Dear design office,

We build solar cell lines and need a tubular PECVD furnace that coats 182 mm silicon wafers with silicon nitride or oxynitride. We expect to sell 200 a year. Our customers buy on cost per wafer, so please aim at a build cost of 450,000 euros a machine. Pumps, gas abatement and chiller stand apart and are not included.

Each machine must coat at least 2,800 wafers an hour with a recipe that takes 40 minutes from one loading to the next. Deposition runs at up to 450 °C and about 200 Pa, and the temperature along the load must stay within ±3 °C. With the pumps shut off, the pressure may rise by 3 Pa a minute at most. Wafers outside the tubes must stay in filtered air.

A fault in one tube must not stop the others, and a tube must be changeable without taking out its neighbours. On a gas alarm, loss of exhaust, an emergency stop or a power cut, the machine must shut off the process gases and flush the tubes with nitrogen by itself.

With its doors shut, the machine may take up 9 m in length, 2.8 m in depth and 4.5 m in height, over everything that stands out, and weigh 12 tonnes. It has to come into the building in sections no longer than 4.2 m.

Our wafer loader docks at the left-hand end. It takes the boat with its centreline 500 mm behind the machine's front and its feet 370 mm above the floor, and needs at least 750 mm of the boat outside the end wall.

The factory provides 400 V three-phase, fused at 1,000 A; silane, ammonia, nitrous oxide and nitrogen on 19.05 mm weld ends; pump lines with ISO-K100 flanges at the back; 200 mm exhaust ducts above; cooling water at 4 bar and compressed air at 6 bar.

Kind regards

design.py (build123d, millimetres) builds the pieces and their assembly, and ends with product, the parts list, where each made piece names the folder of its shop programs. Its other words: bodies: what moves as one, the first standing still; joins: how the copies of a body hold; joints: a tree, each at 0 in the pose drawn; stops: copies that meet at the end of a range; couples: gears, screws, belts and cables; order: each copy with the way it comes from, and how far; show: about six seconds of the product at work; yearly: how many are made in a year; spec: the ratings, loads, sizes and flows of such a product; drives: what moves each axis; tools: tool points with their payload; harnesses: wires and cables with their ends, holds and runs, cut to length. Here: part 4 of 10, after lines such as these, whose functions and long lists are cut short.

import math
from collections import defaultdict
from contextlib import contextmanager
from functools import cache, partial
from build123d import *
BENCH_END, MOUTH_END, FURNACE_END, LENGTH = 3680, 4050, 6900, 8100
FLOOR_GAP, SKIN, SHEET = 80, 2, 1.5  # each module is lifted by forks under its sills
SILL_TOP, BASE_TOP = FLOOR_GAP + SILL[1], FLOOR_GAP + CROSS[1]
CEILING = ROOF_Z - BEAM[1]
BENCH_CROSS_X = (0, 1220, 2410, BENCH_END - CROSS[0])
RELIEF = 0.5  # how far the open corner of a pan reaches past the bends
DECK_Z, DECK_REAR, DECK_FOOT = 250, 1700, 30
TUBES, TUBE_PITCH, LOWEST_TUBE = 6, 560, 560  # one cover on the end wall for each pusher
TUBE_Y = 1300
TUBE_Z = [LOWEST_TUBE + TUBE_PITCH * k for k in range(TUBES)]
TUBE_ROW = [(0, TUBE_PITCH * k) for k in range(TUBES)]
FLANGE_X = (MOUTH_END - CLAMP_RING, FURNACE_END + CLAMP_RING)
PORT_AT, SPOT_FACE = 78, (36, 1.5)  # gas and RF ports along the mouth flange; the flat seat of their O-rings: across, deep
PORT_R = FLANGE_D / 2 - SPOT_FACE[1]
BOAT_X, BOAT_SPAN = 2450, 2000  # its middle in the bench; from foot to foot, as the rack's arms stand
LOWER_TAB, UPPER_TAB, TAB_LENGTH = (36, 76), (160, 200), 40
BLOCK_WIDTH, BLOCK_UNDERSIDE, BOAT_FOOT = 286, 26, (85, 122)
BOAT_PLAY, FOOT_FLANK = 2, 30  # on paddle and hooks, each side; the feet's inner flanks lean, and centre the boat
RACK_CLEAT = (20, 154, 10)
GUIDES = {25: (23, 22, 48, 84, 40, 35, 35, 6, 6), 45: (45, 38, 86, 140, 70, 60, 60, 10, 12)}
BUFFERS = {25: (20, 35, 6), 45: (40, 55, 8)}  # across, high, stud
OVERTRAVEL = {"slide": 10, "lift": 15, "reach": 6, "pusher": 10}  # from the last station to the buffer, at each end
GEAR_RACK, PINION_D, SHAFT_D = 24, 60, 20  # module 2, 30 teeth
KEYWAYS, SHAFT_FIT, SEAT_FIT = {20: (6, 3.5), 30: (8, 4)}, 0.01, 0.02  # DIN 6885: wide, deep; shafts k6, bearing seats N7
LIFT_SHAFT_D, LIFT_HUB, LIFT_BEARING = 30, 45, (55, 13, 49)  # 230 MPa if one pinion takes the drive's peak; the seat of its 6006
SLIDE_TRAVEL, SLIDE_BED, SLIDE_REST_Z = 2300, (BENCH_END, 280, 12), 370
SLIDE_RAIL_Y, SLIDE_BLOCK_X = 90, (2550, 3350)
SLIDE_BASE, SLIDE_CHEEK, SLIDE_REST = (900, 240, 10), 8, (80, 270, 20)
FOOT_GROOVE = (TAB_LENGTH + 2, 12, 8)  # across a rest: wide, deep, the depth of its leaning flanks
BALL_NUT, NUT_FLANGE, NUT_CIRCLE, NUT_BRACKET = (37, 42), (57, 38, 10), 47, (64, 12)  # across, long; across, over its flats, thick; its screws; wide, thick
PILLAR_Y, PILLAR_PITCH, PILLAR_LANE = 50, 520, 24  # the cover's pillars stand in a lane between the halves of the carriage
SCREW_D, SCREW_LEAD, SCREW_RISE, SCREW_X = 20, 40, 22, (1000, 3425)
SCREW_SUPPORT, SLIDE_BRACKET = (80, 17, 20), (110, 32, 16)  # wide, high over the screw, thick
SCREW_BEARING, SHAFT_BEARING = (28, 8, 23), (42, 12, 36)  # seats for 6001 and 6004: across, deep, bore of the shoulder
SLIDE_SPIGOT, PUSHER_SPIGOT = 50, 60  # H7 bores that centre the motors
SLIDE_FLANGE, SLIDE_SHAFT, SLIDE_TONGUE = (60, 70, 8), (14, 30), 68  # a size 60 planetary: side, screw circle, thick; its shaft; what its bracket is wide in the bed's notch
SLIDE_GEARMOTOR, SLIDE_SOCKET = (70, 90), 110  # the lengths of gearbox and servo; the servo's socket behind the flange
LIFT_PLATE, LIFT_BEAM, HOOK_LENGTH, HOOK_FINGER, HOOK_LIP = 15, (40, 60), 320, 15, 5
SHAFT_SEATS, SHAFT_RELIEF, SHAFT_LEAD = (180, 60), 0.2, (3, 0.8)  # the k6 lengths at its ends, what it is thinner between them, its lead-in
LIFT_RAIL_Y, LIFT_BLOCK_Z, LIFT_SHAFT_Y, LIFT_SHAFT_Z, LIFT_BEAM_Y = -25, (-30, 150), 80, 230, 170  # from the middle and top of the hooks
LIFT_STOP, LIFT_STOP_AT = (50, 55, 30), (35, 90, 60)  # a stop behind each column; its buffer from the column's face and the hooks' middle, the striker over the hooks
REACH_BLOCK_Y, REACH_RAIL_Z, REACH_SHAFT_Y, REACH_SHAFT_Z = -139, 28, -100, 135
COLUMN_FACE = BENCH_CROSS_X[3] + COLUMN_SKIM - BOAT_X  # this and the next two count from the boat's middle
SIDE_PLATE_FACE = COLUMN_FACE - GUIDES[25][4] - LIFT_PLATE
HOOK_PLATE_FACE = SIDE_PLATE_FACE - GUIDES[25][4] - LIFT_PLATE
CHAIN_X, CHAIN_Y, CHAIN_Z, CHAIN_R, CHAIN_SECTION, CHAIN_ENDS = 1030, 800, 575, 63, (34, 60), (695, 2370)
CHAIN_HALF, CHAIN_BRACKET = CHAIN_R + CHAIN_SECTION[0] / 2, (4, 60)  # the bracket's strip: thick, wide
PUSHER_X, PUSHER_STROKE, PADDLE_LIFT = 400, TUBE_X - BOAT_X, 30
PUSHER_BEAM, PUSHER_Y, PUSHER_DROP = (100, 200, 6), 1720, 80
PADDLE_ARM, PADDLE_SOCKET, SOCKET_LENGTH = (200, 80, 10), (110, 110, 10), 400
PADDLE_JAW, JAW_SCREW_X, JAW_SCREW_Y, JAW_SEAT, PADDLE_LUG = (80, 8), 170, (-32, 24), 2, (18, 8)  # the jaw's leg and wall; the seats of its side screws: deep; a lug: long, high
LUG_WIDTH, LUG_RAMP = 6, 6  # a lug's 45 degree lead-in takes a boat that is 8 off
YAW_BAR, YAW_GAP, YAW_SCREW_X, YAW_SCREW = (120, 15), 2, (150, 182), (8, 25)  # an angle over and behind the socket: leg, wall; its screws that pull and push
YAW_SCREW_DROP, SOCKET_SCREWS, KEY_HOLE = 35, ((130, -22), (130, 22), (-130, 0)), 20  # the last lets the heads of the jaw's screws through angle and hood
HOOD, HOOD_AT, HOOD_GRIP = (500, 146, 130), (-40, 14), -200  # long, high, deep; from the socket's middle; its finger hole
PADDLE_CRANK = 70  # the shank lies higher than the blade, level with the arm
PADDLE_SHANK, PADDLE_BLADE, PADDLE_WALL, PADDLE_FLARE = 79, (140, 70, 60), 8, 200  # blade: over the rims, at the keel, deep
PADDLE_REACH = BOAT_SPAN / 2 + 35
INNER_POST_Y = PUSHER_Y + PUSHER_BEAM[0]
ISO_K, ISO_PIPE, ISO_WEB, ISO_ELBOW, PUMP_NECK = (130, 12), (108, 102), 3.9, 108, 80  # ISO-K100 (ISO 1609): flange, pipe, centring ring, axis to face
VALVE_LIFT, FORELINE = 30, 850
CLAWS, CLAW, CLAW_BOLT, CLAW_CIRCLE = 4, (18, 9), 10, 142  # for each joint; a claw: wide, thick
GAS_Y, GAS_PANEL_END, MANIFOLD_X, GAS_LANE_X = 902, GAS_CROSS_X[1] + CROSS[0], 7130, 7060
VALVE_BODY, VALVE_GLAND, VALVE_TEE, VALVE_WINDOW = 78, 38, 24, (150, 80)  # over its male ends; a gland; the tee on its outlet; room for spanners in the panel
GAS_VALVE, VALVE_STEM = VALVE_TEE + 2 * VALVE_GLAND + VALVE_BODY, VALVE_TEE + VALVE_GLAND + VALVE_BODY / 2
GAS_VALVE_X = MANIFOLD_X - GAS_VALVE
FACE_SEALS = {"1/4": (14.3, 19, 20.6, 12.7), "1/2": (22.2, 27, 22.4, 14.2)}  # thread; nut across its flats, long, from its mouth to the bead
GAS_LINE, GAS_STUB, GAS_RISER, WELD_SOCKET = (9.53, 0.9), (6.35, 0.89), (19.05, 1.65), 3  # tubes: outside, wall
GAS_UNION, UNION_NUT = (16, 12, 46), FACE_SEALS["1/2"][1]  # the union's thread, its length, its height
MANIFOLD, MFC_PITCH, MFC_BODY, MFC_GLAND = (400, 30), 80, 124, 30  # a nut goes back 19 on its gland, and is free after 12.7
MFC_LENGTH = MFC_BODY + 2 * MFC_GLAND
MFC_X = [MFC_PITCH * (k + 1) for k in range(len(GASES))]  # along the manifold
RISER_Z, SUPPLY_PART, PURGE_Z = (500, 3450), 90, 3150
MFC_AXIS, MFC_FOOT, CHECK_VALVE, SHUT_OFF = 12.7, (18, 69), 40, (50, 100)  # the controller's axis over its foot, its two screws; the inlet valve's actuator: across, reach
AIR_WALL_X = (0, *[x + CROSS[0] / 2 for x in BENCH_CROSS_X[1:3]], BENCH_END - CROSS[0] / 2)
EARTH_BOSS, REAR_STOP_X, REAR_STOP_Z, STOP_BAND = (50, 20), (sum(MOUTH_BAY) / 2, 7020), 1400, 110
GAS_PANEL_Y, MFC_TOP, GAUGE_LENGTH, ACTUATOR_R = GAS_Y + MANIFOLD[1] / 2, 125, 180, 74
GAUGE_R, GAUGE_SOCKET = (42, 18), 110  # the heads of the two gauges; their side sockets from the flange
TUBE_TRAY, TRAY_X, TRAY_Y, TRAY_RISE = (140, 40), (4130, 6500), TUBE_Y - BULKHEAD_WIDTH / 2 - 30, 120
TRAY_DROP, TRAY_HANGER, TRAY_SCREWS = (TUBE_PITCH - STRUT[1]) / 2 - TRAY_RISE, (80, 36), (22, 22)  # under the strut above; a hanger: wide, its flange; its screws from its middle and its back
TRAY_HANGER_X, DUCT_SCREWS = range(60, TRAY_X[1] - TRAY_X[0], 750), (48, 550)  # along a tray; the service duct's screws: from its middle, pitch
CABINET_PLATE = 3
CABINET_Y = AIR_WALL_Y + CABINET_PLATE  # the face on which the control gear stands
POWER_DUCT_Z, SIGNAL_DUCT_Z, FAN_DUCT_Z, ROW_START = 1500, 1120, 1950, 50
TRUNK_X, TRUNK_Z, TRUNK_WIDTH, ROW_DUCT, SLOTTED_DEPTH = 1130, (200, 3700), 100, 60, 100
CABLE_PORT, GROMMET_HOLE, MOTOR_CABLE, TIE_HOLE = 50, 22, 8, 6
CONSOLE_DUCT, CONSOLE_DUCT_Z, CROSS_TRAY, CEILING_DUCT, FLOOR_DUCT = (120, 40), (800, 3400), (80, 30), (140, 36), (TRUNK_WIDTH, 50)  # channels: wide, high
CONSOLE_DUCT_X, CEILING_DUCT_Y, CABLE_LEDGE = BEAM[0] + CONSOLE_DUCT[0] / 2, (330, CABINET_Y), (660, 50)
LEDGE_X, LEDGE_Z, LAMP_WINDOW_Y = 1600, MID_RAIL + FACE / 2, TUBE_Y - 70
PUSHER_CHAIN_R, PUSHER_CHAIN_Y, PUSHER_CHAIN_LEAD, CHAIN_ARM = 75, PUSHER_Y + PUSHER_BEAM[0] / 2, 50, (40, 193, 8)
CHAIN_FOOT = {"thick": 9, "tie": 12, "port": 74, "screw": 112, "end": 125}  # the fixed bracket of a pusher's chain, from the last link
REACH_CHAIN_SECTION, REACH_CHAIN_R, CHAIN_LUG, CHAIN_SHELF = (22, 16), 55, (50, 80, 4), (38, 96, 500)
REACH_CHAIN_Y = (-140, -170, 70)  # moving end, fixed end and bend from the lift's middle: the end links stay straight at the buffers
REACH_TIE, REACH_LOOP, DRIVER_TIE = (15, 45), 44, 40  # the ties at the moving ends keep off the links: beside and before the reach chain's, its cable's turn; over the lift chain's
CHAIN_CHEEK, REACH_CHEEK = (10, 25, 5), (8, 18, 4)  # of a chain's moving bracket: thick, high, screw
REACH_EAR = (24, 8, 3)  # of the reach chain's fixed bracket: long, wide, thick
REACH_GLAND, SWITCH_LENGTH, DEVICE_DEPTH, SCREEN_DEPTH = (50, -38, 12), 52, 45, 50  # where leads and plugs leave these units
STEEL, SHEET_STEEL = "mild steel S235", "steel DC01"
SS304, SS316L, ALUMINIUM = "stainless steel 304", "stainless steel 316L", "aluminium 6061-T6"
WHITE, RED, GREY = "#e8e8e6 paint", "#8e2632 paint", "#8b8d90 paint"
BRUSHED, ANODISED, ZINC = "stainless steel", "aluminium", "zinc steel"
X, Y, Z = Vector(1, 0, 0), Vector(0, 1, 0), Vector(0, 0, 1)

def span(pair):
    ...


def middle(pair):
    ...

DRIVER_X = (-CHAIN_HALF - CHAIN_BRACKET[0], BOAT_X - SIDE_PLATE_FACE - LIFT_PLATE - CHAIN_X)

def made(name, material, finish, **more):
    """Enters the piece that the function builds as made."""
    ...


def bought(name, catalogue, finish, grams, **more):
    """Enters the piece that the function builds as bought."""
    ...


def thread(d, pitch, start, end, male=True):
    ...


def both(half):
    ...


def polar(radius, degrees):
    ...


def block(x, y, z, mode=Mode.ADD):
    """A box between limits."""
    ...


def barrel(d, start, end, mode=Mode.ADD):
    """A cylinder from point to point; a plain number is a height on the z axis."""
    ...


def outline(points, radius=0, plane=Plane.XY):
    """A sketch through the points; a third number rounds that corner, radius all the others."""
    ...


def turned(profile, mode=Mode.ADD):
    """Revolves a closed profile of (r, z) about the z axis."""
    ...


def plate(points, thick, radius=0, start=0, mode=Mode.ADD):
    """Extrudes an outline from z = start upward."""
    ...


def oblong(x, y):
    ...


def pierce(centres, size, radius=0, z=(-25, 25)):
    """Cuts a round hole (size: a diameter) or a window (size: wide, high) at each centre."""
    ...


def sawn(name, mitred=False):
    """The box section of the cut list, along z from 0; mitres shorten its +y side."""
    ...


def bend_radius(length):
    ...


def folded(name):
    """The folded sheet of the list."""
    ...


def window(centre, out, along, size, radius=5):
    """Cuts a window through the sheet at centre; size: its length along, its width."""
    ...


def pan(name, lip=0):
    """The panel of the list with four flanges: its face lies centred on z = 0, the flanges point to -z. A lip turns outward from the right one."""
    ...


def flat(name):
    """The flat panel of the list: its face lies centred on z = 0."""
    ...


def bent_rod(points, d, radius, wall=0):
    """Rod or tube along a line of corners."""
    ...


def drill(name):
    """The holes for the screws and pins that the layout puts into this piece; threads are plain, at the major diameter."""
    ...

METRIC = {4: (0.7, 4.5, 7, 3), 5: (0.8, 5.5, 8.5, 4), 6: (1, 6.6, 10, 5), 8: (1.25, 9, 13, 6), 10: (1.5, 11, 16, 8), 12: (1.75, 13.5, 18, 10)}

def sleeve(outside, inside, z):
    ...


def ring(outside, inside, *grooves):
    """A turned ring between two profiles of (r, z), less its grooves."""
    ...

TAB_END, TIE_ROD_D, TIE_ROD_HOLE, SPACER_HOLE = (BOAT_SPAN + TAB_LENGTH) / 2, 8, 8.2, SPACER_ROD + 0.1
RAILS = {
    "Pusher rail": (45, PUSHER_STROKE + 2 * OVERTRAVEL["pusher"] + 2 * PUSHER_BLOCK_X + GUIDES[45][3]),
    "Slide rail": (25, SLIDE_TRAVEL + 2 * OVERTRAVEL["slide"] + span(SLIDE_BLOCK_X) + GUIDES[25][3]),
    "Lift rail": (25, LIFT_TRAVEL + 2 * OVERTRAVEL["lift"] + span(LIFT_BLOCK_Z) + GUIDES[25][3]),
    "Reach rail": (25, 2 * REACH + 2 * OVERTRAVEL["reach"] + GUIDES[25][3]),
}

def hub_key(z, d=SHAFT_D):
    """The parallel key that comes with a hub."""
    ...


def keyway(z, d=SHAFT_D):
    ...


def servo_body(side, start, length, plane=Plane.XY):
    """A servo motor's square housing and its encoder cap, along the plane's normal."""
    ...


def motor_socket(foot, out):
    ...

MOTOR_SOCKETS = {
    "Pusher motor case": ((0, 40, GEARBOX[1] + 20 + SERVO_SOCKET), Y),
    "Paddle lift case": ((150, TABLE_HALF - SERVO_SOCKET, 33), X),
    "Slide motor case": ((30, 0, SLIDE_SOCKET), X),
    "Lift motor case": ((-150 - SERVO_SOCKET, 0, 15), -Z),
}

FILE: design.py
@made("Paddle socket", SS304, BRUSHED)
def make_paddle_socket():
    with BuildPart() as piece:
        sawn("Paddle socket")
        drill("Paddle socket")
    return piece.part

@made("Paddle jaw", "aluminium 6063-T6", ANODISED)
def make_paddle_jaw():
    """A soft angle that spreads the clamp screws' force over the top and side of the ceramic shank."""
    leg, wall = PADDLE_JAW
    with BuildPart() as piece:
        plate([(0, 0), (leg, 0), (leg, wall), (wall, wall), (wall, leg), (0, leg)], SOCKET_LENGTH, start=-SOCKET_LENGTH / 2)
        drill("Paddle jaw")
    return piece.part


@made("Yaw bar", STEEL, GREY)
def make_yaw_bar():
    """An angle across the arm's end, under whose top leg the socket hangs. At each end one screw pushes the socket and one pulls it; drawn against each other, they lock it."""
    leg, wall = YAW_BAR
    with BuildPart() as piece:
        extrude(outline([(0, 0), (leg, 0), (leg, wall), (wall, wall), (wall, leg), (0, leg)], plane=Plane.YZ), SOCKET_LENGTH / 2, both=True)
        drill("Yaw bar")
    return piece.part


@made("Pusher hood", SHEET_STEEL, WHITE)
def make_pusher_hood():
    """Shuts in the socket, its angle and their screws; it is open toward the paddle."""
    long, high, deep = HOOD
    with BuildPart() as piece:
        pan("Pusher hood")
        block((long / 2 - bend_radius(long) - SHEET - RELIEF, long / 2), both(high / 2), (-deep, 0), Mode.SUBTRACT)
        pierce([(HOOD_GRIP, 0), *[(x - HOOD_AT[0], -HOOD_AT[1]) for x in both(JAW_SCREW_X)]], KEY_HOLE)
        drill("Pusher hood")
    return piece.part


@made("Hook bridge", SS304, BRUSHED)
def make_hook_bridge():
    with BuildPart() as piece:
        sawn("Hook bridge")
        drill("Hook bridge")
    return piece.part


@bought("Paddle", "cantilever paddle, reaction-bonded silicon carbide, 3285 long, ground shank, 60 kg", "#4a4f52 plastic", 19500, material="ceramic SiC")
def make_paddle():
    """A hollow square shank that drops and flares into a trough, with ramped lugs inside the boat's foot blocks. x = 0 is the middle of its socket, the trough's top is z = 0."""
    half, wall, (rim, keel, deep) = PADDLE_SHANK / 2, PADDLE_WALL, PADDLE_BLADE
    heel = BOAT_X - PUSHER_X - PADDLE_REACH
    stop, lug = (BOAT_SPAN - TAB_LENGTH) / 2 - BOAT_PLAY, [(0, -2), (0, PADDLE_LUG[1] - LUG_RAMP), (LUG_RAMP, PADDLE_LUG[1]), PADDLE_LUG, (PADDLE_LUG[0], -2)]

    def section(x, top, bottom, low, high=0, radius=6):
        return outline([(-bottom, low), (bottom, low), (top, high), (-top, high)], radius, Plane.YZ.offset(x))

    with BuildPart() as piece:
        shank, blade = (heel - PADDLE_FLARE, half, half, PADDLE_CRANK - 2 * half, PADDLE_CRANK), section(heel, rim / 2, keel / 2, -deep, radius=2)
        loft([section(*shank, radius=0), section(heel, rim / 2, rim / 2, -deep, radius=0)], ruled=True)
        for side in both(0.5):  # the trough's flanks run out in the flare
            extrude(outline([(side * keel, -deep), (side * rim, -deep), (side * rim, 0)], plane=Plane.YZ.offset(heel)), PADDLE_FLARE, dir=-X, mode=Mode.SUBTRACT)
        extrude(section(*shank), heel - PADDLE_FLARE + SOCKET_LENGTH / 2, dir=-X)
        extrude(blade, 2 * PADDLE_REACH, dir=X)
        extrude(section(heel - PADDLE_FLARE - wall, half - wall, half - wall, PADDLE_CRANK + wall - 2 * half, PADDLE_CRANK - wall), heel, dir=-X, mode=Mode.SUBTRACT)
        extrude(section(heel + 60, rim / 2 - wall - 2, keel / 2 - wall + 2, wall - deep, 1, 0), 2 * PADDLE_REACH, dir=X, mode=Mode.SUBTRACT)
        for side in both(1):
            for y in both(rim / 2 - LUG_WIDTH):
                extrude(outline([(BOAT_X - PUSHER_X + side * (stop - x), z) for x, z in lug], plane=Plane.XZ.offset(y)), LUG_WIDTH / 2, both=True)
    return piece.part


# ================================================================ slide
BALL_SCREW = f"ball screw {SCREW_D} x {SCREW_LEAD} with flanged nut and wipers"
SLIDE_MOTOR = "servo motor 230 V 400 W with absolute encoder and size 60 planetary gearbox 3:1"
BED_TOP = BASE_TOP + SLIDE_BED[2]
SLIDE_BASE_Z, PILLAR = BED_TOP + GUIDES[25][4], (16, DECK_Z - SKIN - BED_TOP)
SLIDE_MOTOR_X = SCREW_X[1] + 85
REST_UNDERSIDE = SLIDE_REST_Z + FOOT_GROOVE[1] - SLIDE_REST[2]
GROOVE_MOUTH = FOOT_GROOVE[0] / 2 + FOOT_GROOVE[2] * math.tan(math.radians(FOOT_FLANK))
NUT_X, NUT_SCREWS = SLIDE_BLOCK_X[1] - 10, [polar(NUT_CIRCLE / 2, angle) for angle in (30, 150, 210, 330)]


@made("Slide bed", STEEL, GREY)
def make_slide_bed():
    with BuildPart() as piece:
        plate(oblong((0, SLIDE_BED[0]), both(SLIDE_BED[1] / 2)), SLIDE_BED[2])
        pierce([(SLIDE_BED[0], 0)], (2 * (SLIDE_BED[0] - SLIDE_MOTOR_X + 25), SLIDE_TONGUE + 4), 8)
        drill("Slide bed")
    return piece.part


@made("Slide cover", SS304, BRUSHED)
def make_slide_cover():
    with BuildPart() as piece:
        folded("Slide cover")
        drill("Slide cover")
    return piece.part


@made("Cover pillar", ALUMINIUM, ANODISED)
def make_cover_pillar():
    with BuildPart() as piece:
        sleeve(PILLAR[0], METRIC[8][1], (0, PILLAR[1]))
    return piece.part


@made("Slide base", SS304, BRUSHED)
def make_slide_base():
    """The half of the carriage that rides on the front rail and the nut; the two rests tie it to the other half."""
    with BuildPart() as piece:
        plate(oblong(both(SLIDE_BASE[0] / 2), (-SLIDE_BASE[1] / 2, PILLAR_Y - PILLAR_LANE / 2)), SLIDE_BASE[2])
        plate(oblong((NUT_X - NUT_BRACKET[1] - middle(SLIDE_BLOCK_X), SLIDE_BASE[0]), (-NUT_BRACKET[0] / 2 - 8, PILLAR_Y)), SLIDE_BASE[2], 5, mode=Mode.SUBTRACT)
        drill("Slide base")
    return piece.part


@made("Rear slide base", SS304, BRUSHED)
def make_rear_slide_base():
    with BuildPart() as piece:
        plate(oblong(both(SLIDE_BASE[0] / 2), (PILLAR_Y + PILLAR_LANE / 2, SLIDE_BASE[1] / 2)), SLIDE_BASE[2])
        drill("Rear slide base")
    return piece.part


@made("Slide cheek", SS304, BRUSHED)
def make_slide_cheek():
    """Rises through a slot beside the cover, and reaches out under the boat's front foot. x = 0 is the boat's middle."""
    end, top = (BOAT_SPAN + SLIDE_REST[0]) / 2, REST_UNDERSIDE - SLIDE_BASE_Z
    with BuildPart() as piece:
        plate([(-end, top), (-end, top - 45), (0, 0), (end, 0), (end, top)], SLIDE_CHEEK, start=-SLIDE_CHEEK / 2)
    return piece.part


@made("Slide rest", SS304, BRUSHED)
def make_slide_rest():
    """The flanks of its groove centre a boat's feet lengthwise to 1, and a cleat in the groove centres them across."""
    (wide, deep, lead), top = FOOT_GROOVE, SLIDE_REST[2]
    flank = [(wide / 2, top - deep), (wide / 2, top - lead), (GROOVE_MOUTH, top)]
    with BuildPart() as piece:
        plate(oblong(both(SLIDE_REST[0] / 2), both(SLIDE_REST[1] / 2)), top, 5)
        extrude(outline([*flank, *[(-x, z) for x, z in flank[::-1]]], plane=Plane.XZ), SLIDE_REST[1], both=True, mode=Mode.SUBTRACT)
        block(both(RACK_CLEAT[0] / 2), both(RACK_CLEAT[1] / 2), (0, top - deep + RACK_CLEAT[2]))
    return piece.part


@bought("Slide screw", BALL_SCREW, "steel", 5600)
def make_slide_screw():
    end, r = span(SCREW_X), SCREW_D / 2
    with BuildPart() as piece:
        turned([(0, -10), (6, -10), (6, 0), (8, 0), (8, 4), (r, 4), (r, end - 4), (8, end - 4), (8, end), (6, end), (6, end + 50), (0, end + 50)])
    return piece.part


@bought("Slide nut", BALL_SCREW, "steel", 300)
def make_slide_nut():
    across, flats, thick = NUT_FLANGE
    with BuildPart() as piece:
        barrel(across, 0, thick)
        block(both(across), both(flats / 2), (0, thick), Mode.INTERSECT)
        barrel(BALL_NUT[0], 0, BALL_NUT[1])
        barrel(SCREW_D + 0.1, 0, BALL_NUT[1], Mode.SUBTRACT)
        drill("Slide nut")
    return piece.part


@made("Nut bracket", SS304, BRUSHED)
def make_nut_bracket():
    """Welded into the notch of the slide base, astride the screw; the nut's flange is screwed to it."""
    (wide, thick), slot, low, top = NUT_BRACKET, SCREW_D / 2 + 2, -NUT_FLANGE[1] / 2, GUIDES[25][4] + SLIDE_BASE[2] + 5 - SCREW_RISE
    with BuildPart() as piece:
        plate([(-wide / 2, low), (-slot, low), (-slot, slot, 10), (slot, slot, 10), (slot, low), (wide / 2, low), (wide / 2, top), (-wide / 2, top)], thick, 2, start=-thick)
        drill("Nut bracket")
    return piece.part


@made("Screw support", ALUMINIUM, ANODISED)
def make_screw_support():
    with BuildPart() as piece:
        block(both(SCREW_SUPPORT[0] / 2), (-SCREW_RISE, SCREW_SUPPORT[1]), (0, SCREW_SUPPORT[2]))
        barrel(SCREW_BEARING[0] - SEAT_FIT, 0, SCREW_BEARING[1], Mode.SUBTRACT)
        pierce([(0, 0)], SCREW_BEARING[2])
        drill("Screw support")
    return piece.part


@made("Slide motor bracket", ALUMINIUM, ANODISED)
def make_slide_motor_bracket():
    with BuildPart() as piece:
        block(both(SLIDE_BRACKET[0] / 2), (-SCREW_RISE, SLIDE_BRACKET[1]), (-SLIDE_BRACKET[2], 0))
        block(both(SLIDE_TONGUE / 2), both(SLIDE_BRACKET[1]), (-SLIDE_BRACKET[2], 0))
        pierce([(0, 0)], SLIDE_SPIGOT)
        drill("Slide motor bracket")
    return piece.part


@bought("Slide motor case", SLIDE_MOTOR, "black paint", 2200)
def make_slide_motor_case():
    (side, circle, thick), (gearbox, servo) = SLIDE_FLANGE, SLIDE_GEARMOTOR
    with BuildPart() as piece:
        servo_body(side, gearbox, servo)
        with GridLocations(side, side, 2, 2):  # room for the screws behind the flange
            block(both(11), both(11), (gearbox, gearbox + servo), Mode.SUBTRACT)
        barrel(side - 2, thick, gearbox)
        plate(oblong(both(side / 2), both(side / 2)), thick, side / 8)
        motor_socket(*MOTOR_SOCKETS["Slide motor case"])
        barrel(SLIDE_SPIGOT - 0.05, -3, 0)
        barrel(SLIDE_SHAFT[0] + 0.1, -3, 20, Mode.SUBTRACT)
        drill("Slide motor case")
    return piece.part


@bought("Slide motor shaft", SLIDE_MOTOR, "steel", 50)
def make_slide_motor_shaft():
    with BuildPart() as piece:
        barrel(SLIDE_SHAFT[0], -SLIDE_SHAFT[1], 20)
    return piece.part


@bought("Slide coupling", "bellows coupling 12 x 14 with shrink hubs, 10 N m", ANODISED, 70)
def make_slide_coupling():
    with BuildPart() as piece:
        sleeve(30, 11.98, both(19))
        barrel(SLIDE_SHAFT[0] - SEAT_FIT, 0, 19, Mode.SUBTRACT)
    return piece.part


@bought("Slide sensor", "diffuse photoelectric sensor with a line spot from its top, range 300 on black, on an M8 stud, with lead, 24 V", "#2d6b35 plastic", 40, threads=[thread(8, 1.25, (0, 0, 0), (0, 0, -10))])
def make_slide_sensor():
    with BuildPart() as piece:
        block(both(10), both(12), (0, 60))
        barrel(8, -10, 0)
    return piece.part


# ================================================================ manipulator but for its columns and chain
LIFT_MOTOR = "servo motor 230 V 1 kW with brake, absolute encoder and 40:1 hollow-shaft bevel gearbox"
REACH_MOTOR = "servo motor 230 V 200 W with absolute encoder and 20:1 hollow-shaft bevel gearbox"
SIDE_PLATE_Y = [REACH_BLOCK_Y + y for y in both(RAILS["Reach rail"][1] / 2 + BUFFERS[25][0])]


def bearing_seat(centre, seat):
    """For a bearing that is pressed in from the outer face, up to a shoulder."""
    across, deep, shoulder = seat
    pierce([centre], shoulder)
    pierce([centre], across - SEAT_FIT, z=(LIFT_PLATE - deep, LIFT_PLATE))


def side_plate():
    """x is the bench's y from the lift's middle, y the height over the hooks."""
    shelf, top, bottom = REACH_SHAFT_Z - 20, LIFT_SHAFT_Z + 60, LIFT_BLOCK_Z[0] - 40
    plate([(SIDE_PLATE_Y[0], 0), (-150, 0), (-80, bottom), (30, bottom), (100, 0), (SIDE_PLATE_Y[1], 0), (SIDE_PLATE_Y[1], shelf), (215, top), (-60, top), (-230, shelf), (SIDE_PLATE_Y[0], shelf)], LIFT_PLATE, 6)


@made("Left side plate", STEEL, GREY)
def make_left_side_plate():
    with BuildPart() as piece:
        side_plate()
        pierce([(LIFT_SHAFT_Y, LIFT_SHAFT_Z)], LIFT_SHAFT_D + 4)
        drill("Left side plate")
    return piece.part


@made("Right side plate", STEEL, GREY)
def make_right_side_plate():
    with BuildPart() as piece:
        side_plate()
        bearing_seat((LIFT_SHAFT_Y, LIFT_SHAFT_Z), LIFT_BEARING)
        drill("Right side plate")
    return piece.part


@made("Lift beam", ALUMINIUM, ANODISED)
def make_lift_beam():
    with BuildPart() as piece:
        Box(2 * SIDE_PLATE_FACE, *LIFT_BEAM)
        drill("Lift beam")
    return piece.part


STRIKER = (GUIDES[25][4] + LIFT_STOP_AT[0] + BUFFERS[45][0] / 2, LIFT_STOP[0], LIFT_STOP[2])


@made("Lift stop", STEEL, WHITE)
def make_lift_stop():
    """Welded behind a column at each end of the lift; its buffer stands in line with the travel."""
    with BuildPart() as piece:
        Box(*LIFT_STOP)
        drill("Lift stop")
    return piece.part


@made("Lift striker", STEEL, GREY)
def make_lift_striker():
    """Reaches from a side plate behind the column, between the two buffers."""
    with BuildPart() as piece:
        Box(*STRIKER)
    return piece.part


def hook_plate():
    plate(oblong((REACH_BLOCK_Y - GUIDES[25][3] / 2, HOOK_LENGTH / 2), (-HOOK_FINGER, REACH_SHAFT_Z + 35)), LIFT_PLATE, 4)


@made("Left hook plate", SS304, BRUSHED)
def make_left_hook_plate():
    with BuildPart() as piece:
        hook_plate()
        pierce([(REACH_SHAFT_Y, REACH_SHAFT_Z)], SHAFT_D + 4)
        drill("Left hook plate")
    return piece.part


@made("Right hook plate", SS304, BRUSHED)
def make_right_hook_plate():
    with BuildPart() as piece:
        hook_plate()
        bearing_seat((REACH_SHAFT_Y, REACH_SHAFT_Z), SHAFT_BEARING)
        drill("Right hook plate")
    return piece.part


FINGER_WIDTH, FINGER_HALF, FINGER_SEAT = HOOK_PLATE_FACE - TAB_END + TAB_LENGTH, HOOK_LENGTH / 2 - 6, BLOCK_WIDTH / 2 + BOAT_PLAY


@made("Hook finger", SS304, BRUSHED)
def make_hook_finger():
    """Passes between a boat's upper and lower blocks, and lifts it by the upper ones, which lie between its lips."""
    with BuildPart() as piece:
        block((0, FINGER_WIDTH), both(FINGER_HALF), (-HOOK_FINGER, HOOK_LIP))
        block((0, FINGER_WIDTH), both(FINGER_SEAT), (0, HOOK_LIP), Mode.SUBTRACT)
    return piece.part


SHAFT_ENDS = {"Lift shaft": COLUMN_FACE - 2, "Reach shaft": SIDE_PLATE_FACE - 2}
SHAFT_SIZES = {"Lift shaft": LIFT_SHAFT_D, "Reach shaft": SHAFT_D}


def shaft_profile(name):
    """A line shaft from end to end: lead-in, seat, the thinner middle, seat, lead-in."""
    end, seat, body, (lead, drop) = SHAFT_ENDS[name], (SHAFT_SIZES[name] + SHAFT_FIT) / 2, (SHAFT_SIZES[name] - SHAFT_RELIEF) / 2, SHAFT_LEAD
    left, right = SHAFT_SEATS[0] - end, end - SHAFT_SEATS[1]
    return [(seat - drop, -end), (seat, lead - end), (seat, left), (body, left + lead), (body, right - lead), (seat, right), (seat, end - lead), (seat - drop, end)]


def line_shaft(name):
    turned([(0, -SHAFT_ENDS[name]), *shaft_profile(name), (0, SHAFT_ENDS[name])])
    keyway(both(SHAFT_ENDS[name]), SHAFT_SIZES[name])


@made("Lift shaft", "steel C45", "blackened steel")
def make_lift_shaft():
    with BuildPart() as piece:
        line_shaft("Lift shaft")
    return piece.part


@made("Reach shaft", "steel C45", "blackened steel")
def make_reach_shaft():
    with BuildPart() as piece:
        line_shaft("Reach shaft")
    return piece.part


def bevel_drive(cube, hub, motor, length, way):
    """A hollow-shaft gearbox on z = 0, its motor pointing this way."""
    plate(oblong(both(cube / 2), both(cube / 2)), cube, 6)
    servo_body(motor, cube / 2, length, Plane((0, 0, cube / 2), Y, way))
    barrel(hub + 0.1, 0, cube, Mode.SUBTRACT)


@bought("Lift motor case", LIFT_MOTOR, "black paint", 10500)
def make_lift_motor_case():
    with BuildPart() as piece:
        bevel_drive(110, LIFT_HUB, 80, 200, -X)
        motor_socket(*MOTOR_SOCKETS["Lift motor case"])
        drill("Lift motor case")
    return piece.part


@bought("Lift motor hub", LIFT_MOTOR, "steel", 830)
def make_lift_motor_hub():
    with BuildPart() as piece:
        sleeve(LIFT_HUB, LIFT_SHAFT_D, (1, 120))
        hub_key((30, 90), LIFT_SHAFT_D)
    return piece.part


@bought("Reach motor case", REACH_MOTOR, "black paint", 2400)
def make_reach_motor_case():
    with BuildPart() as piece:
        bevel_drive(62, 30, 60, 115, X)
        x, y, z = REACH_GLAND
        block((x, x + 30), (y - 8, y + 12), (z - 8, z + 8))
        drill("Reach motor case")
    return piece.part


@bought("Reach motor hub", REACH_MOTOR, "steel", 250)
def make_reach_motor_hub():
    with BuildPart() as piece:
        sleeve(30, SHAFT_D, (1, 72))
        hub_key((20, 50))
    return piece.part


# ================================================================ energy chains and cable ways
def energy_chain(r, section, moving, fixed):
    """x across the loop, y from the middle of its bend along the two runs."""
    high, wide = section
    wall = round(high / 7)

    def band(inset):
        outer, inner = r + high / 2 - inset, r - high / 2 + inset
        return [(-outer, moving), (-outer, -outer, outer), (outer, -outer, outer), (outer, fixed), (inner, fixed), (inner, -inner, inner), (-inner, -inner, inner), (-inner, moving)]

    plate(band(0), wide, start=-wide / 2)
    plate(band(wall), wide - 2 * wall, start=wall - wide / 2, mode=Mode.SUBTRACT)
    with Locations(*[(side * r, y) for side, end in zip(both(1), (moving, fixed)) for y in range(25, round(end) - 70, 50)]):
        Box(high + 2, 24, wide - 2 * wall, mode=Mode.SUBTRACT)


def chain_name(r, section):
    return f"energy chain {section[0]} x {section[1]}, R {r}, with its fixed end bracket"


@bought("Lift chain", chain_name(CHAIN_R, CHAIN_SECTION), "black plastic", 2300)
def make_lift_chain():
    with BuildPart() as piece:
        energy_chain(CHAIN_R, CHAIN_SECTION, *[z - CHAIN_Z for z in CHAIN_ENDS])
        block((CHAIN_HALF - CHAIN_FOOT["thick"], CHAIN_HALF), [CHAIN_ENDS[1] - CHAIN_Z - down for down in (CHAIN_BRACKET[1] - 10, 10)], both(CHAIN_SECTION[1] / 2))
        drill("Lift chain")
    return piece.part


PUSHER_CHAIN_RUN = PUSHER_CHAIN_LEAD + round(PUSHER_STROKE / 2, -1)
CHAIN_STUD = [(PUSHER_CHAIN_R + CHAIN_SECTION[0] / 2 + x, PUSHER_CHAIN_RUN + CHAIN_FOOT["screw"], 0) for x in (0, PUSHER_BEAM[2] + 1)]


@bought("Pusher chain", f"{chain_name(PUSHER_CHAIN_R, CHAIN_SECTION)} and M6 screw", "black plastic", 2100, threads=[thread(6, METRIC[6][0], *CHAIN_STUD)])
def make_pusher_chain():
    """Its fixed bracket has a screw, a bridge for the tie, and a mouth that leads the cables down into the beam"""
    sole = PUSHER_CHAIN_R + CHAIN_SECTION[0] / 2
    top, (tie, port, end) = sole - CHAIN_FOOT["thick"], (PUSHER_CHAIN_RUN + CHAIN_FOOT[key] for key in ("tie", "port", "end"))
    with BuildPart() as piece:
        energy_chain(PUSHER_CHAIN_R, CHAIN_SECTION, PUSHER_CHAIN_LEAD - OVERTRAVEL["pusher"] - 2, PUSHER_CHAIN_RUN)
        block((top, sole), (PUSHER_CHAIN_RUN, end), both(CHAIN_SECTION[1] / 2))
        barrel(CABLE_PORT - 0.4, (sole, port, 0), (sole + PUSHER_BEAM[2] + 1, port, 0))
        barrel(CABLE_PORT - 5, (top, port, 0), (sole + PUSHER_BEAM[2] + 1, port, 0), Mode.SUBTRACT)
        block((top, sole - 1), (tie + 12, port), both(14), Mode.SUBTRACT)
        block((top, sole), (tie - 4, tie + 4), both(13), Mode.SUBTRACT)
        block((top, top + 4), (tie - 4, tie + 4), both(7))
        barrel(6, *CHAIN_STUD)
        barrel(METRIC[6][2], *[(x, CHAIN_STUD[0][1], 0) for x in (top - 6, top)])
    return piece.part


@bought("Reach chain", chain_name(REACH_CHAIN_R, REACH_CHAIN_SECTION), "black plastic", 260)
def make_reach_chain():
    """Lies on its shelf under the left reach rail, screwed down by an ear beside the cable"""
    sole, (moving, fixed) = REACH_CHAIN_R + REACH_CHAIN_SECTION[0] / 2, (REACH_CHAIN_Y[2] - y for y in REACH_CHAIN_Y[:2])
    with BuildPart() as piece:
        energy_chain(REACH_CHAIN_R, REACH_CHAIN_SECTION, moving, fixed)
        block((sole - REACH_EAR[2], sole), (fixed - REACH_EAR[0], fixed), (-REACH_CHAIN_SECTION[1] / 2 - REACH_EAR[1], 0))
        drill("Reach chain")
    return piece.part


CHAIN_END_SCREWS = [(x, y) for x in both(10) for y in both((CHAIN_SECTION[1] + CHAIN_CHEEK[0]) / 2)]
REACH_END_SCREWS = [(0, y) for y in both((REACH_CHAIN_SECTION[1] + REACH_CHEEK[0]) / 2)]


def chain_end(cheek, along, spots, depth):
    """The two cheeks between which a chain's last link pivots, on z = 0; the chain comes from -x. With their screws they stand as one item"""
    thick, high, d = cheek
    with Locations(*sorted({(0, y) for x, y in spots})):
        block(along, both(thick / 2 - 0.2), (0, high))
    with Locations(*spots):
        barrel(d, -depth, 0)
        barrel(METRIC[d][2], high, high + d)


@bought("Chain end", "moving end bracket of a 34 x 60 cable carrier, with four M5 screws", "black plastic", 70, threads=[thread(CHAIN_CHEEK[2], METRIC[CHAIN_CHEEK[2]][0], (*spot, 0), (*spot, -CHAIN_ARM[2])) for spot in CHAIN_END_SCREWS])
def make_chain_end():
    with BuildPart() as piece:
        chain_end(CHAIN_CHEEK, (-55, CHAIN_ARM[0] / 2), CHAIN_END_SCREWS, CHAIN_ARM[2])
    return piece.part


@bought("Reach chain end", "moving end bracket of a 22 x 16 cable carrier, with two M4 screws", "black plastic", 15, threads=[thread(REACH_CHEEK[2], METRIC[REACH_CHEEK[2]][0], (*spot, 0), (*spot, -CHAIN_LUG[2])) for spot in REACH_END_SCREWS])
def make_reach_chain_end():
    with BuildPart() as piece:
        chain_end(REACH_CHEEK, both(10), REACH_END_SCREWS, CHAIN_LUG[2])
    return piece.part


@made("Chain hanger", STEEL, WHITE)
def make_chain_hanger():
    """From the left column's front to the chain's fixed end, with a strip down which the cables come from the ceiling."""
    with BuildPart() as piece:
        folded("Chain hanger")
        block((CHAIN_HALF, CHAIN_HALF + CHAIN_BRACKET[0]), (-CHAIN_SECTION[1] / 2, 24), (0, CEILING - CHAIN_ENDS[1] - 100))
        drill("Chain hanger")
    return piece.part


@made("Chain driver", STEEL, GREY)
def make_chain_driver():
    """From the left side plate to the chain's moving end, with an ear for the tie."""
    with BuildPart() as piece:
        folded("Chain driver")
        block((DRIVER_X[0], -CHAIN_HALF), (-24, CHAIN_SECTION[1] / 2), (0, DRIVER_TIE + 12))
        drill("Chain driver")
    return piece.part


@made("Chain arm", ALUMINIUM, GREY)
def make_chain_arm():
    """Reaches back from a pusher's carriage and tows its chain"""
    with BuildPart() as piece:
        plate(oblong((0, CHAIN_ARM[0]), (0, CHAIN_ARM[1])), CHAIN_ARM[2], 2)
        drill("Chain arm")
    return piece.part


@made("Chain lug", SS304, BRUSHED)
def make_chain_lug():
    """Under the left hook plate, for the moving end of the reach chain"""
    with BuildPart() as piece:
        plate(oblong((-CHAIN_LUG[0], 0), (0, CHAIN_LUG[1])), CHAIN_LUG[2], 2, start=-CHAIN_LUG[2])
        drill("Chain lug")
    return piece.part


@made("Chain shelf", STEEL, GREY)
def make_chain_shelf():
    with BuildPart() as piece:
        folded("Chain shelf")
        drill("Chain shelf")
    return piece.part


@made("Console duct", SHEET_STEEL, WHITE)
def make_console_duct():
    with BuildPart() as piece:
        folded("Console duct")
        drill("Console duct")
    return piece.part


@made("Cross tray", SHEET_STEEL, WHITE)
def make_cross_tray():
    with BuildPart() as piece:
        folded("Cross tray")
        drill("Cross tray")
    return piece.part


CEILING_DUCT_X = BENCH_CROSS_X[1] - CEILING_DUCT[0] / 2


@made("Ceiling duct", SHEET_STEEL, WHITE)
def make_ceiling_duct():
    """The roof is its lid. The cables of the manipulator and of the lamp leave through its floor."""
    with BuildPart() as piece:
        folded("Ceiling duct")
        for y in (CHAIN_Y + 20, LAMP_WINDOW_Y):
            window((TRUNK_X - CEILING_DUCT_X, 0, CEILING_DUCT_Y[1] - y), Y, X, (76, 90), 10)
    return piece.part


@made("Floor duct", SHEET_STEEL, WHITE)
def make_floor_duct():
    with BuildPart() as piece:
        folded("Floor duct")
    return piece.part


@made("Tube tray", SHEET_STEEL, WHITE)
def make_tube_tray():
    """Four hangers rise from its rear wall, and are screwed under the strut above."""
    (wide, high), edges = TUBE_TRAY, [0, *[x + side for x in TRAY_HANGER_X for side in both(TRAY_HANGER[0] / 2)], span(TRAY_X)]
    with BuildPart() as piece:
        folded("Tube tray")
        for gap in zip(edges[::2], edges[1::2]):
            block((0, wide), (high, TRAY_DROP), gap, Mode.SUBTRACT)
        drill("Tube tray")
    return piece.part


@made("Service duct", SHEET_STEEL, WHITE)
def make_service_duct():
    with BuildPart() as piece:
        folded("Service duct")
        drill("Service duct")
    return piece.part


@made("Cable ledge", SHEET_STEEL, WHITE)
def make_cable_ledge():
    """Carries the leads of the door switches behind a middle rail."""
    with BuildPart() as piece:
        plate(oblong((0, CABLE_LEDGE[0]), (0, CABLE_LEDGE[1])), SKIN, 2, start=-SKIN)
        drill("Cable ledge")
    return piece.part


@bought("Cable sleeve", f"set of {TUBES} split cable sleeves for {CABLE_PORT} holes, with gripping lips", "black rubber", 60 * TUBES, material="rubber EPDM")
def make_cable_sleeve():
    """Each leads a pusher's cables from its beam through the mounting plate. They stand as one item"""
    r, end, catch = CABLE_PORT / 2, INNER_POST_Y - PUSHER_BEAM[2] - CABINET_Y, -CABINET_PLATE - 0.1
    with BuildPart() as one:
        turned([(r - 3, end), (r - 0.5, end), (r - 0.5, catch - 8), (r + 0.7, catch), (r, catch), (r, 0), (r + 5, 0), (r + 5, 6, 2), (MOTOR_CABLE, 6), (MOTOR_CABLE, 0), (r - 3, 0)])
    with BuildPart() as piece, Locations(*TUBE_ROW):
        add(one.part)
    return piece.part


@bought("Panel grommets", f"set of {TUBES} open grommets for {GROMMET_HOLE} holes in {CABINET_PLATE} sheet", "black rubber", 15, material="rubber EPDM")
def make_panel_grommets():
    """One for each tube, where its cable passes a sheet"""
    r, back = GROMMET_HOLE / 2, -CABINET_PLATE - 0.1
    with BuildPart() as one:
        turned([(r - 2, back - 3), (r - 0.5, back - 3), (r + 1, back), (r, back), (r, 0), (r + 4, 0), (r + 4, 3), (r - 2, 3)])
    with BuildPart() as row, Locations(*[(0, z - LOWEST_TUBE) for z in TUBE_Z]):
        add(one.part)
    return row.part


# Slotted ducts: wide, long
SLOTTED = {
    "Riser duct": (TRUNK_WIDTH, span(TRUNK_Z)),
    "Row duct": (ROW_DUCT, TRUNK_X - TRUNK_WIDTH / 2 - ROW_START),
    "Fan duct": (ROW_DUCT, AIR_WALL_X[-1] - TRUNK_X - TRUNK_WIDTH / 2),
}
DUCT_RIVET, FINGER = 6.5, 50
gaps = defaultdict(set)  # duct: the middles of the fingers that are cut away


def duct_name(name):
    return f"slotted PVC wiring duct {SLOTTED[name][0]} x {SLOTTED_DEPTH} with lid and push-in rivets"


def duct_rivets(name):
    length = SLOTTED[name][1]
    count = math.ceil(length / 500)
    return [50 + round((length - 100) * k / count) for k in range(count + 1)]


def slotted_duct(name):
    """Along x from 0; its fingers are cut away where cables leave."""
    wide, length = SLOTTED[name]
    block((0, length), both(wide / 2), (0, SLOTTED_DEPTH))
    block((0, length), both(wide / 2 - SKIN), (SKIN, SLOTTED_DEPTH - SKIN), Mode.SUBTRACT)
    pierce([(x, 0) for x in range(FINGER // 2, round(length) - 20, FINGER)], (8, wide + 2), z=(6, SLOTTED_DEPTH - 4))
    if gaps[name]:
        pierce(sorted(gaps[name]), (FINGER - 4, 4 * SKIN), z=(6, SLOTTED_DEPTH - 4))
    with Locations(*[(x, 0) for x in duct_rivets(name)]):
        barrel(DUCT_RIVET, -CABINET_PLATE, 0)


@bought("Riser duct", duct_name("Riser duct"), "#8f9296 plastic", 4200)
def make_riser_duct():
    with BuildPart() as piece:
        slotted_duct("Riser duct")
    return piece.part


@bought("Row duct", duct_name("Row duct"), "#8f9296 plastic", 950)
def make_row_duct():
    with BuildPart() as piece:
        slotted_duct("Row duct")
    return piece.part


@bought("Fan duct", duct_name("Fan duct"), "#8f9296 plastic", 2300)
def make_fan_duct():
    with BuildPart() as piece:
        slotted_duct("Fan duct")
    return piece.part


@bought("Earth stud", "screw-in earthing stud M6 with a serrated collar, nut and washers", BRUSHED, 17, material=SS304, threads=[thread(6, METRIC[6][0], (0, 0, 0), (0, 0, -8))])
def make_earth_stud():
    with BuildPart() as piece:
        barrel(14, 0, 8)
        barrel(6, -8, 20)
        with BuildSketch(Plane.XY.offset(9.2)):
            RegularPolygon(5, 6, major_radius=False)
        extrude(amount=5)
    return piece.part


@bought("Earth boss", "weld-on earthing boss 50 x 20 with M16 stud, nut and washers", BRUSHED, 390, material=STEEL)
def make_earth_boss():
    with BuildPart() as piece:
        barrel(EARTH_BOSS[0], 0, EARTH_BOSS[1])
        barrel(16, 0, EARTH_BOSS[1] + 25)
        hexagon(24, (EARTH_BOSS[1] + 8, EARTH_BOSS[1] + 21))
    return piece.part


# ================================================================ vacuum lines, all
def iso_flange(face=0, way=1):
    """The profile of an ISO-K100 flange from its bore over the claw groove to its pipe; way: where the pipe goes."""
    r, thick = ISO_K[0] / 2, ISO_K[1]
    profile = [(ISO_PIPE[1] / 2, 0), (r, 0), (r, thick), (r - 2.5, thick), (r - 2.5, thick - 2), (r - 7.5, thick - 2), (r - 7.5, thick), (ISO_PIPE[0] / 2, thick)]
    return [(radius, face + way * z) for radius, z in profile]


NECK_FLANGE = iso_flange(PUMP_NECK, -1)

NECK_PROFILE = ([(ISO_PIPE[0] / 2, 0), NECK_FLANGE[-1], *NECK_FLANGE[2:0:-1]], [(ISO_PIPE[1] / 2, z) for z in (0, PUMP_NECK)], NECK_FLANGE[3:7])


@bought("Pump neck", f"ISO-K100 half nipple, 316L, {PUMP_NECK} long", BRUSHED, 1020, material=SS316L)
def make_pump_neck():
    with BuildPart() as piece:
        ring(*NECK_PROFILE)
    return piece.part


@bought("Centring ring", "ISO100 centring ring with FKM O-ring and outer ring", BRUSHED, 90)
def make_centring_ring():
    with BuildPart() as piece:
        sleeve(ISO_PIPE[1] - 0.3, ISO_PIPE[1] - 4, (-2, ISO_WEB + 2))
        sleeve(ISO_K[0] - 6, ISO_PIPE[1] - 2, (0, ISO_WEB))
    return piece.part


CLAW_CLAMPS, CLAW_END = f"set of {TUBES * CLAWS // 2} double claw clamps for ISO-K flanges, M10", ISO_WEB + ISO_K[1] + CLAW[1]
CLAW_SPOTS = [polar(CLAW_CIRCLE / 2, 360 * (n + 0.5) / CLAWS) for n in range(CLAWS // 2)]


def claw(back, way):
    """Reaches from the bolt on the z axis over a flange's back, with its nose in the groove."""
    nose = (ISO_K[0] - CLAW_CIRCLE) / 2 - 7
    block((nose, CLAW[0] / 2), both(CLAW[0] / 2), (back + way * 0.5, back + way * CLAW[1]))
    block((nose, nose + 3.5), both(CLAW[0] / 2), (back - way * 2, back + way))


@bought("Claw bolts", CLAW_CLAMPS, ZINC, 120 * TUBES, threads=[thread(CLAW_BOLT, 1.5, (x, y + up, CLAW_END - 10), (x, y + up, CLAW_END + 11)) for x, y in CLAW_SPOTS for _, up in TUBE_ROW])
def make_claw_bolts():
    """A joint has a pair above and a pair below. The like pairs of all tubes stand as one item"""
    with BuildPart() as one:
        claw(-ISO_K[1], -1)
        barrel(CLAW_BOLT, -ISO_K[1] - 1, CLAW_END + 11)
    with BuildPart() as piece, Locations(*TUBE_ROW), PolarLocations(CLAW_CIRCLE / 2, CLAWS // 2, 180 / CLAWS, 180):
        add(one.part)
    return piece.part


@bought("Claw nuts", CLAW_CLAMPS, ZINC, 70 * TUBES, threads=[thread(CLAW_BOLT, 1.5, (x, y + up, CLAW_END), (x, y + up, CLAW_END + 8), male=False) for x, y in CLAW_SPOTS for _, up in TUBE_ROW])
def make_claw_nuts():
    with BuildPart() as one:
        claw(ISO_WEB + ISO_K[1], 1)
        hexagon(16, (CLAW_END, CLAW_END + 8))
        barrel(CLAW_BOLT, 0, CLAW_END + 8, Mode.SUBTRACT)
    with BuildPart() as piece, Locations(*TUBE_ROW), PolarLocations(CLAW_CIRCLE / 2, CLAWS // 2, 180 / CLAWS, 180):
        add(one.part)
    return piece.part


VACUUM_VALVE = "ISO-K100 throttling and isolating angle valve with soft-pump bypass, spring closed, pneumatic actuator, 24 V positioner"
VALVE_SEAT = -62  # along its axis from the middle of the side port


@bought("Vacuum valve body", VACUUM_VALVE, BRUSHED, 8500)
def make_vacuum_valve_body():
    pipe, bore_r = ISO_PIPE[0] / 2, ISO_PIPE[1] / 2
    with BuildPart() as piece:
        turned([(0, -ISO_ELBOW), *iso_flange(-ISO_ELBOW)[1:], (pipe, -68), (66, -68), (66, 70), (ACTUATOR_R, 70), (ACTUATOR_R, 210), (0, 210)])
        revolve(outline([(0, ISO_ELBOW), *iso_flange(ISO_ELBOW, -1)[1:], (pipe, 0), (0, 0)]), Axis.Y)
        turned([(0, -ISO_ELBOW), (bore_r, -ISO_ELBOW), (bore_r, VALVE_SEAT), (62, VALVE_SEAT), (62, 64), (8.05, 64), (8.05, 120 + VALVE_LIFT), (0, 120 + VALVE_LIFT)], Mode.SUBTRACT)
        barrel(ISO_PIPE[1], (0, 0, 0), (0, ISO_ELBOW, 0), Mode.SUBTRACT)
    return piece.part


@bought("Vacuum valve poppet", VACUUM_VALVE, BRUSHED, 900)
def make_vacuum_valve_poppet():
    with BuildPart() as piece:
        turned([(0, VALVE_SEAT), (56, VALVE_SEAT), (56, VALVE_SEAT + 8), (8, VALVE_SEAT + 12), (8, 120), (0, 120)])
    return piece.part


@bought("Foreline hose", f"ISO-K100 corrugated stainless hose in a braid, {FORELINE} long", BRUSHED, 3400)
def make_foreline_hose():
    """Ends behind the cabinet, where the dry pump's line is clamped on."""
    r = ISO_PIPE[0] / 2
    braid = oblong((r, r + 7), (65, FORELINE - 145))
    with BuildPart() as piece:
        turned([*iso_flange(), *braid, *iso_flange(FORELINE, -1)[::-1]])
    return piece.part


@bought("Vacuum gauge", "heated capacitance gauge 1333 Pa, 24 V, M16 x 1.5 stem with FKM seal", "#2f5d8f paint", 900, threads=[thread(16, 1.5, (0, 0, 0), (0, 0, -14))])
def make_vacuum_gauge():
    with BuildPart() as piece:
        turned([(4, -14), (8, -14), (8, 0), (14, 0), (14, 12), (6.5, 12), (6.5, 70), (GAUGE_R[0], 70), (GAUGE_R[0], GAUGE_LENGTH), (0, GAUGE_LENGTH), (0, 72), (4, 72)])
    return piece.part


@bought("Atmosphere gauge", "piezo gauge 0 to 1300 mbar with atmosphere switch, 24 V, M16 x 1.5 stem with FKM seal", "#2f5d8f paint", 220, threads=[thread(16, 1.5, (0, 0, 0), (0, 0, -14))])
def make_atmosphere_gauge():
    """Ends the nitrogen backfill within 5 mbar of the room, and frees the door."""
    with BuildPart() as piece:
        turned([(4, -14), (8, -14), (8, 0), (14, 0), (14, 12), (6.5, 12), (6.5, 70), (GAUGE_R[1], 70), (GAUGE_R[1], GAUGE_SOCKET + 20), (0, GAUGE_SOCKET + 20), (0, 72), (4, 72)])
    return piece.part


@bought("Relief valve", "vacuum-tight relief valve, opens at 20 mbar, 316L, M16 x 1.5 stem with FKM seal", "chrome", 260, threads=[thread(16, 1.5, (0, 0, 0), (0, 0, -14))])
def make_relief_valve():
    """Blows into the exhausted gas cabinet well before the 45 mbar that would lift the door."""
    with BuildPart() as piece:
        turned([(5.5, -14), (8, -14), (8, 0), (14, 0), (14, 12), (18, 12), (18, 55), (8, 55), (8, 35), (0, 35), (0, 30), (5.5, 30)])
    return piece.part


# ================================================================ gas, all
@made("Gas panel", SS304, BRUSHED)
def make_gas_panel():
    with BuildPart() as piece:
        flat("Gas panel")
        pierce([(GAS_VALVE_X + VALVE_STEM - middle((FURNACE_END, GAS_PANEL_END)), z - middle((BASE_TOP, CEILING))) for z in (*TUBE_Z, PURGE_Z)], VALVE_WINDOW, 8)
        drill("Gas panel")
    return piece.part


GAS_LINE_CORNERS = [(GAS_VALVE_X - FLANGE_X[0] + PORT_AT + WELD_SOCKET, 0, 0), (0, 0, 0), (0, TUBE_Y - PORT_R - GAS_UNION[2] - GAS_Y + WELD_SOCKET, 0)]
GAS_LINE_BEND, GAS_BORE, STUB_BORE = 30, 7.5, 4.5
MANIFOLD_BORE, MANIFOLD_GLAND, MANIFOLD_DEPTH, MANIFOLD_LUG = 11, 12.7, MFC_X[-1] + 6, 15


@made("Gas line", SS316L, BRUSHED)
def make_gas_line():
    """From the process valve along the heater to the union in the side of the mouth flange."""
    with BuildPart() as piece:
        bent_rod(GAS_LINE_CORNERS, GAS_LINE[0], GAS_LINE_BEND, GAS_LINE[1])
    return piece.part


@made("Gas manifold", SS316L, "chrome")
def make_gas_manifold():
    """Mixes the four gases of one tube, or leads purge nitrogen to the risers. It is electropolished once the glands of its five face seals are welded in."""
    half = MANIFOLD[1] / 2
    with BuildPart() as piece:
        block((0, MANIFOLD[0]), both(half), (-MFC_AXIS, MANIFOLD[1] + MANIFOLD_LUG - MFC_AXIS))
        barrel(MANIFOLD_BORE, (0, 0, 0), (MANIFOLD_DEPTH, 0, 0), Mode.SUBTRACT)
        barrel(MANIFOLD_GLAND, (0, 0, 0), (WELD_SOCKET, 0, 0), Mode.SUBTRACT)
        with Locations(*[(x, -half) for x in MFC_X]):
            barrel(STUB_BORE, (0, 0, 0), (0, half, 0), Mode.SUBTRACT)
            barrel(GAS_STUB[0], (0, 0, 0), (0, WELD_SOCKET, 0), Mode.SUBTRACT)
        drill("Gas manifold")
    return piece.part


def hexagon(flats, ends, plane=Plane.XY):
    """A nut between two heights over the plane."""
    with BuildSketch(plane.offset(min(ends))) as nut:
        RegularPolygon(flats / 2, 6, major_radius=False, rotation=30)
    extrude(nut.sketch, abs(span(ends)))


def face_seals(size, body, plane=Plane.XY):
    """The two male ends of a body that lies centred on the plane, each with the female nut of its gland."""
    d, flats, length, grip = FACE_SEALS[size]
    barrel(d, *[plane.origin + plane.z_dir * end for end in both(body / 2)])
    for side in both(1):
        hexagon(flats, (side * (body / 2 - grip), side * (body / 2 - grip + length)), plane)


def diaphragm_valve():
    """Along x between two glands: the inlet's is welded into a manifold, the outlet's ends in a block with a side port toward -y."""
    barrel(MANIFOLD_GLAND, (0, 0, 0), (GAS_VALVE + WELD_SOCKET, 0, 0))
    block((0, VALVE_TEE), (-MANIFOLD[1] / 2, 10), both(10))
    block([VALVE_STEM + x for x in both(19)], both(14), both(15))
    face_seals("1/2", VALVE_BODY, Plane.YZ.offset(VALVE_STEM))
    barrel(36, (VALVE_STEM, -14, 0), (VALVE_STEM, -80, 0))
    barrel(GAS_BORE, (VALVE_TEE / 4, 0, 0), (GAS_VALVE + WELD_SOCKET, 0, 0), Mode.SUBTRACT)


def side_port(d, start, end, mode=Mode.SUBTRACT):
    barrel(d, (VALVE_TEE / 2, -start, 0), (VALVE_TEE / 2, -end, 0), mode)


BRANCH, BRANCH_START = CHECK_VALVE + MFC_LENGTH, MANIFOLD[1] / 2 - WELD_SOCKET  # from a manifold to a riser


@bought("Process valve", "pneumatic diaphragm valve, normally closed, 316L, 1/2 metal face seals with a 12.7 weld gland and a 9.53 x 6.35 weld tee", "#3d6fb0 paint", 720, material=SS316L)
def make_process_valve():
    """The tee lets purge nitrogen in behind its seat."""
    with BuildPart() as piece:
        diaphragm_valve()
        barrel(GAS_BORE, (0, 0, 0), (VALVE_TEE, 0, 0), Mode.SUBTRACT)
        barrel(GAS_LINE[0], (0, 0, 0), (WELD_SOCKET, 0, 0), Mode.SUBTRACT)
        side_port(STUB_BORE, 0, MANIFOLD[1])
        side_port(GAS_STUB[0], BRANCH_START, MANIFOLD[1])
    return piece.part
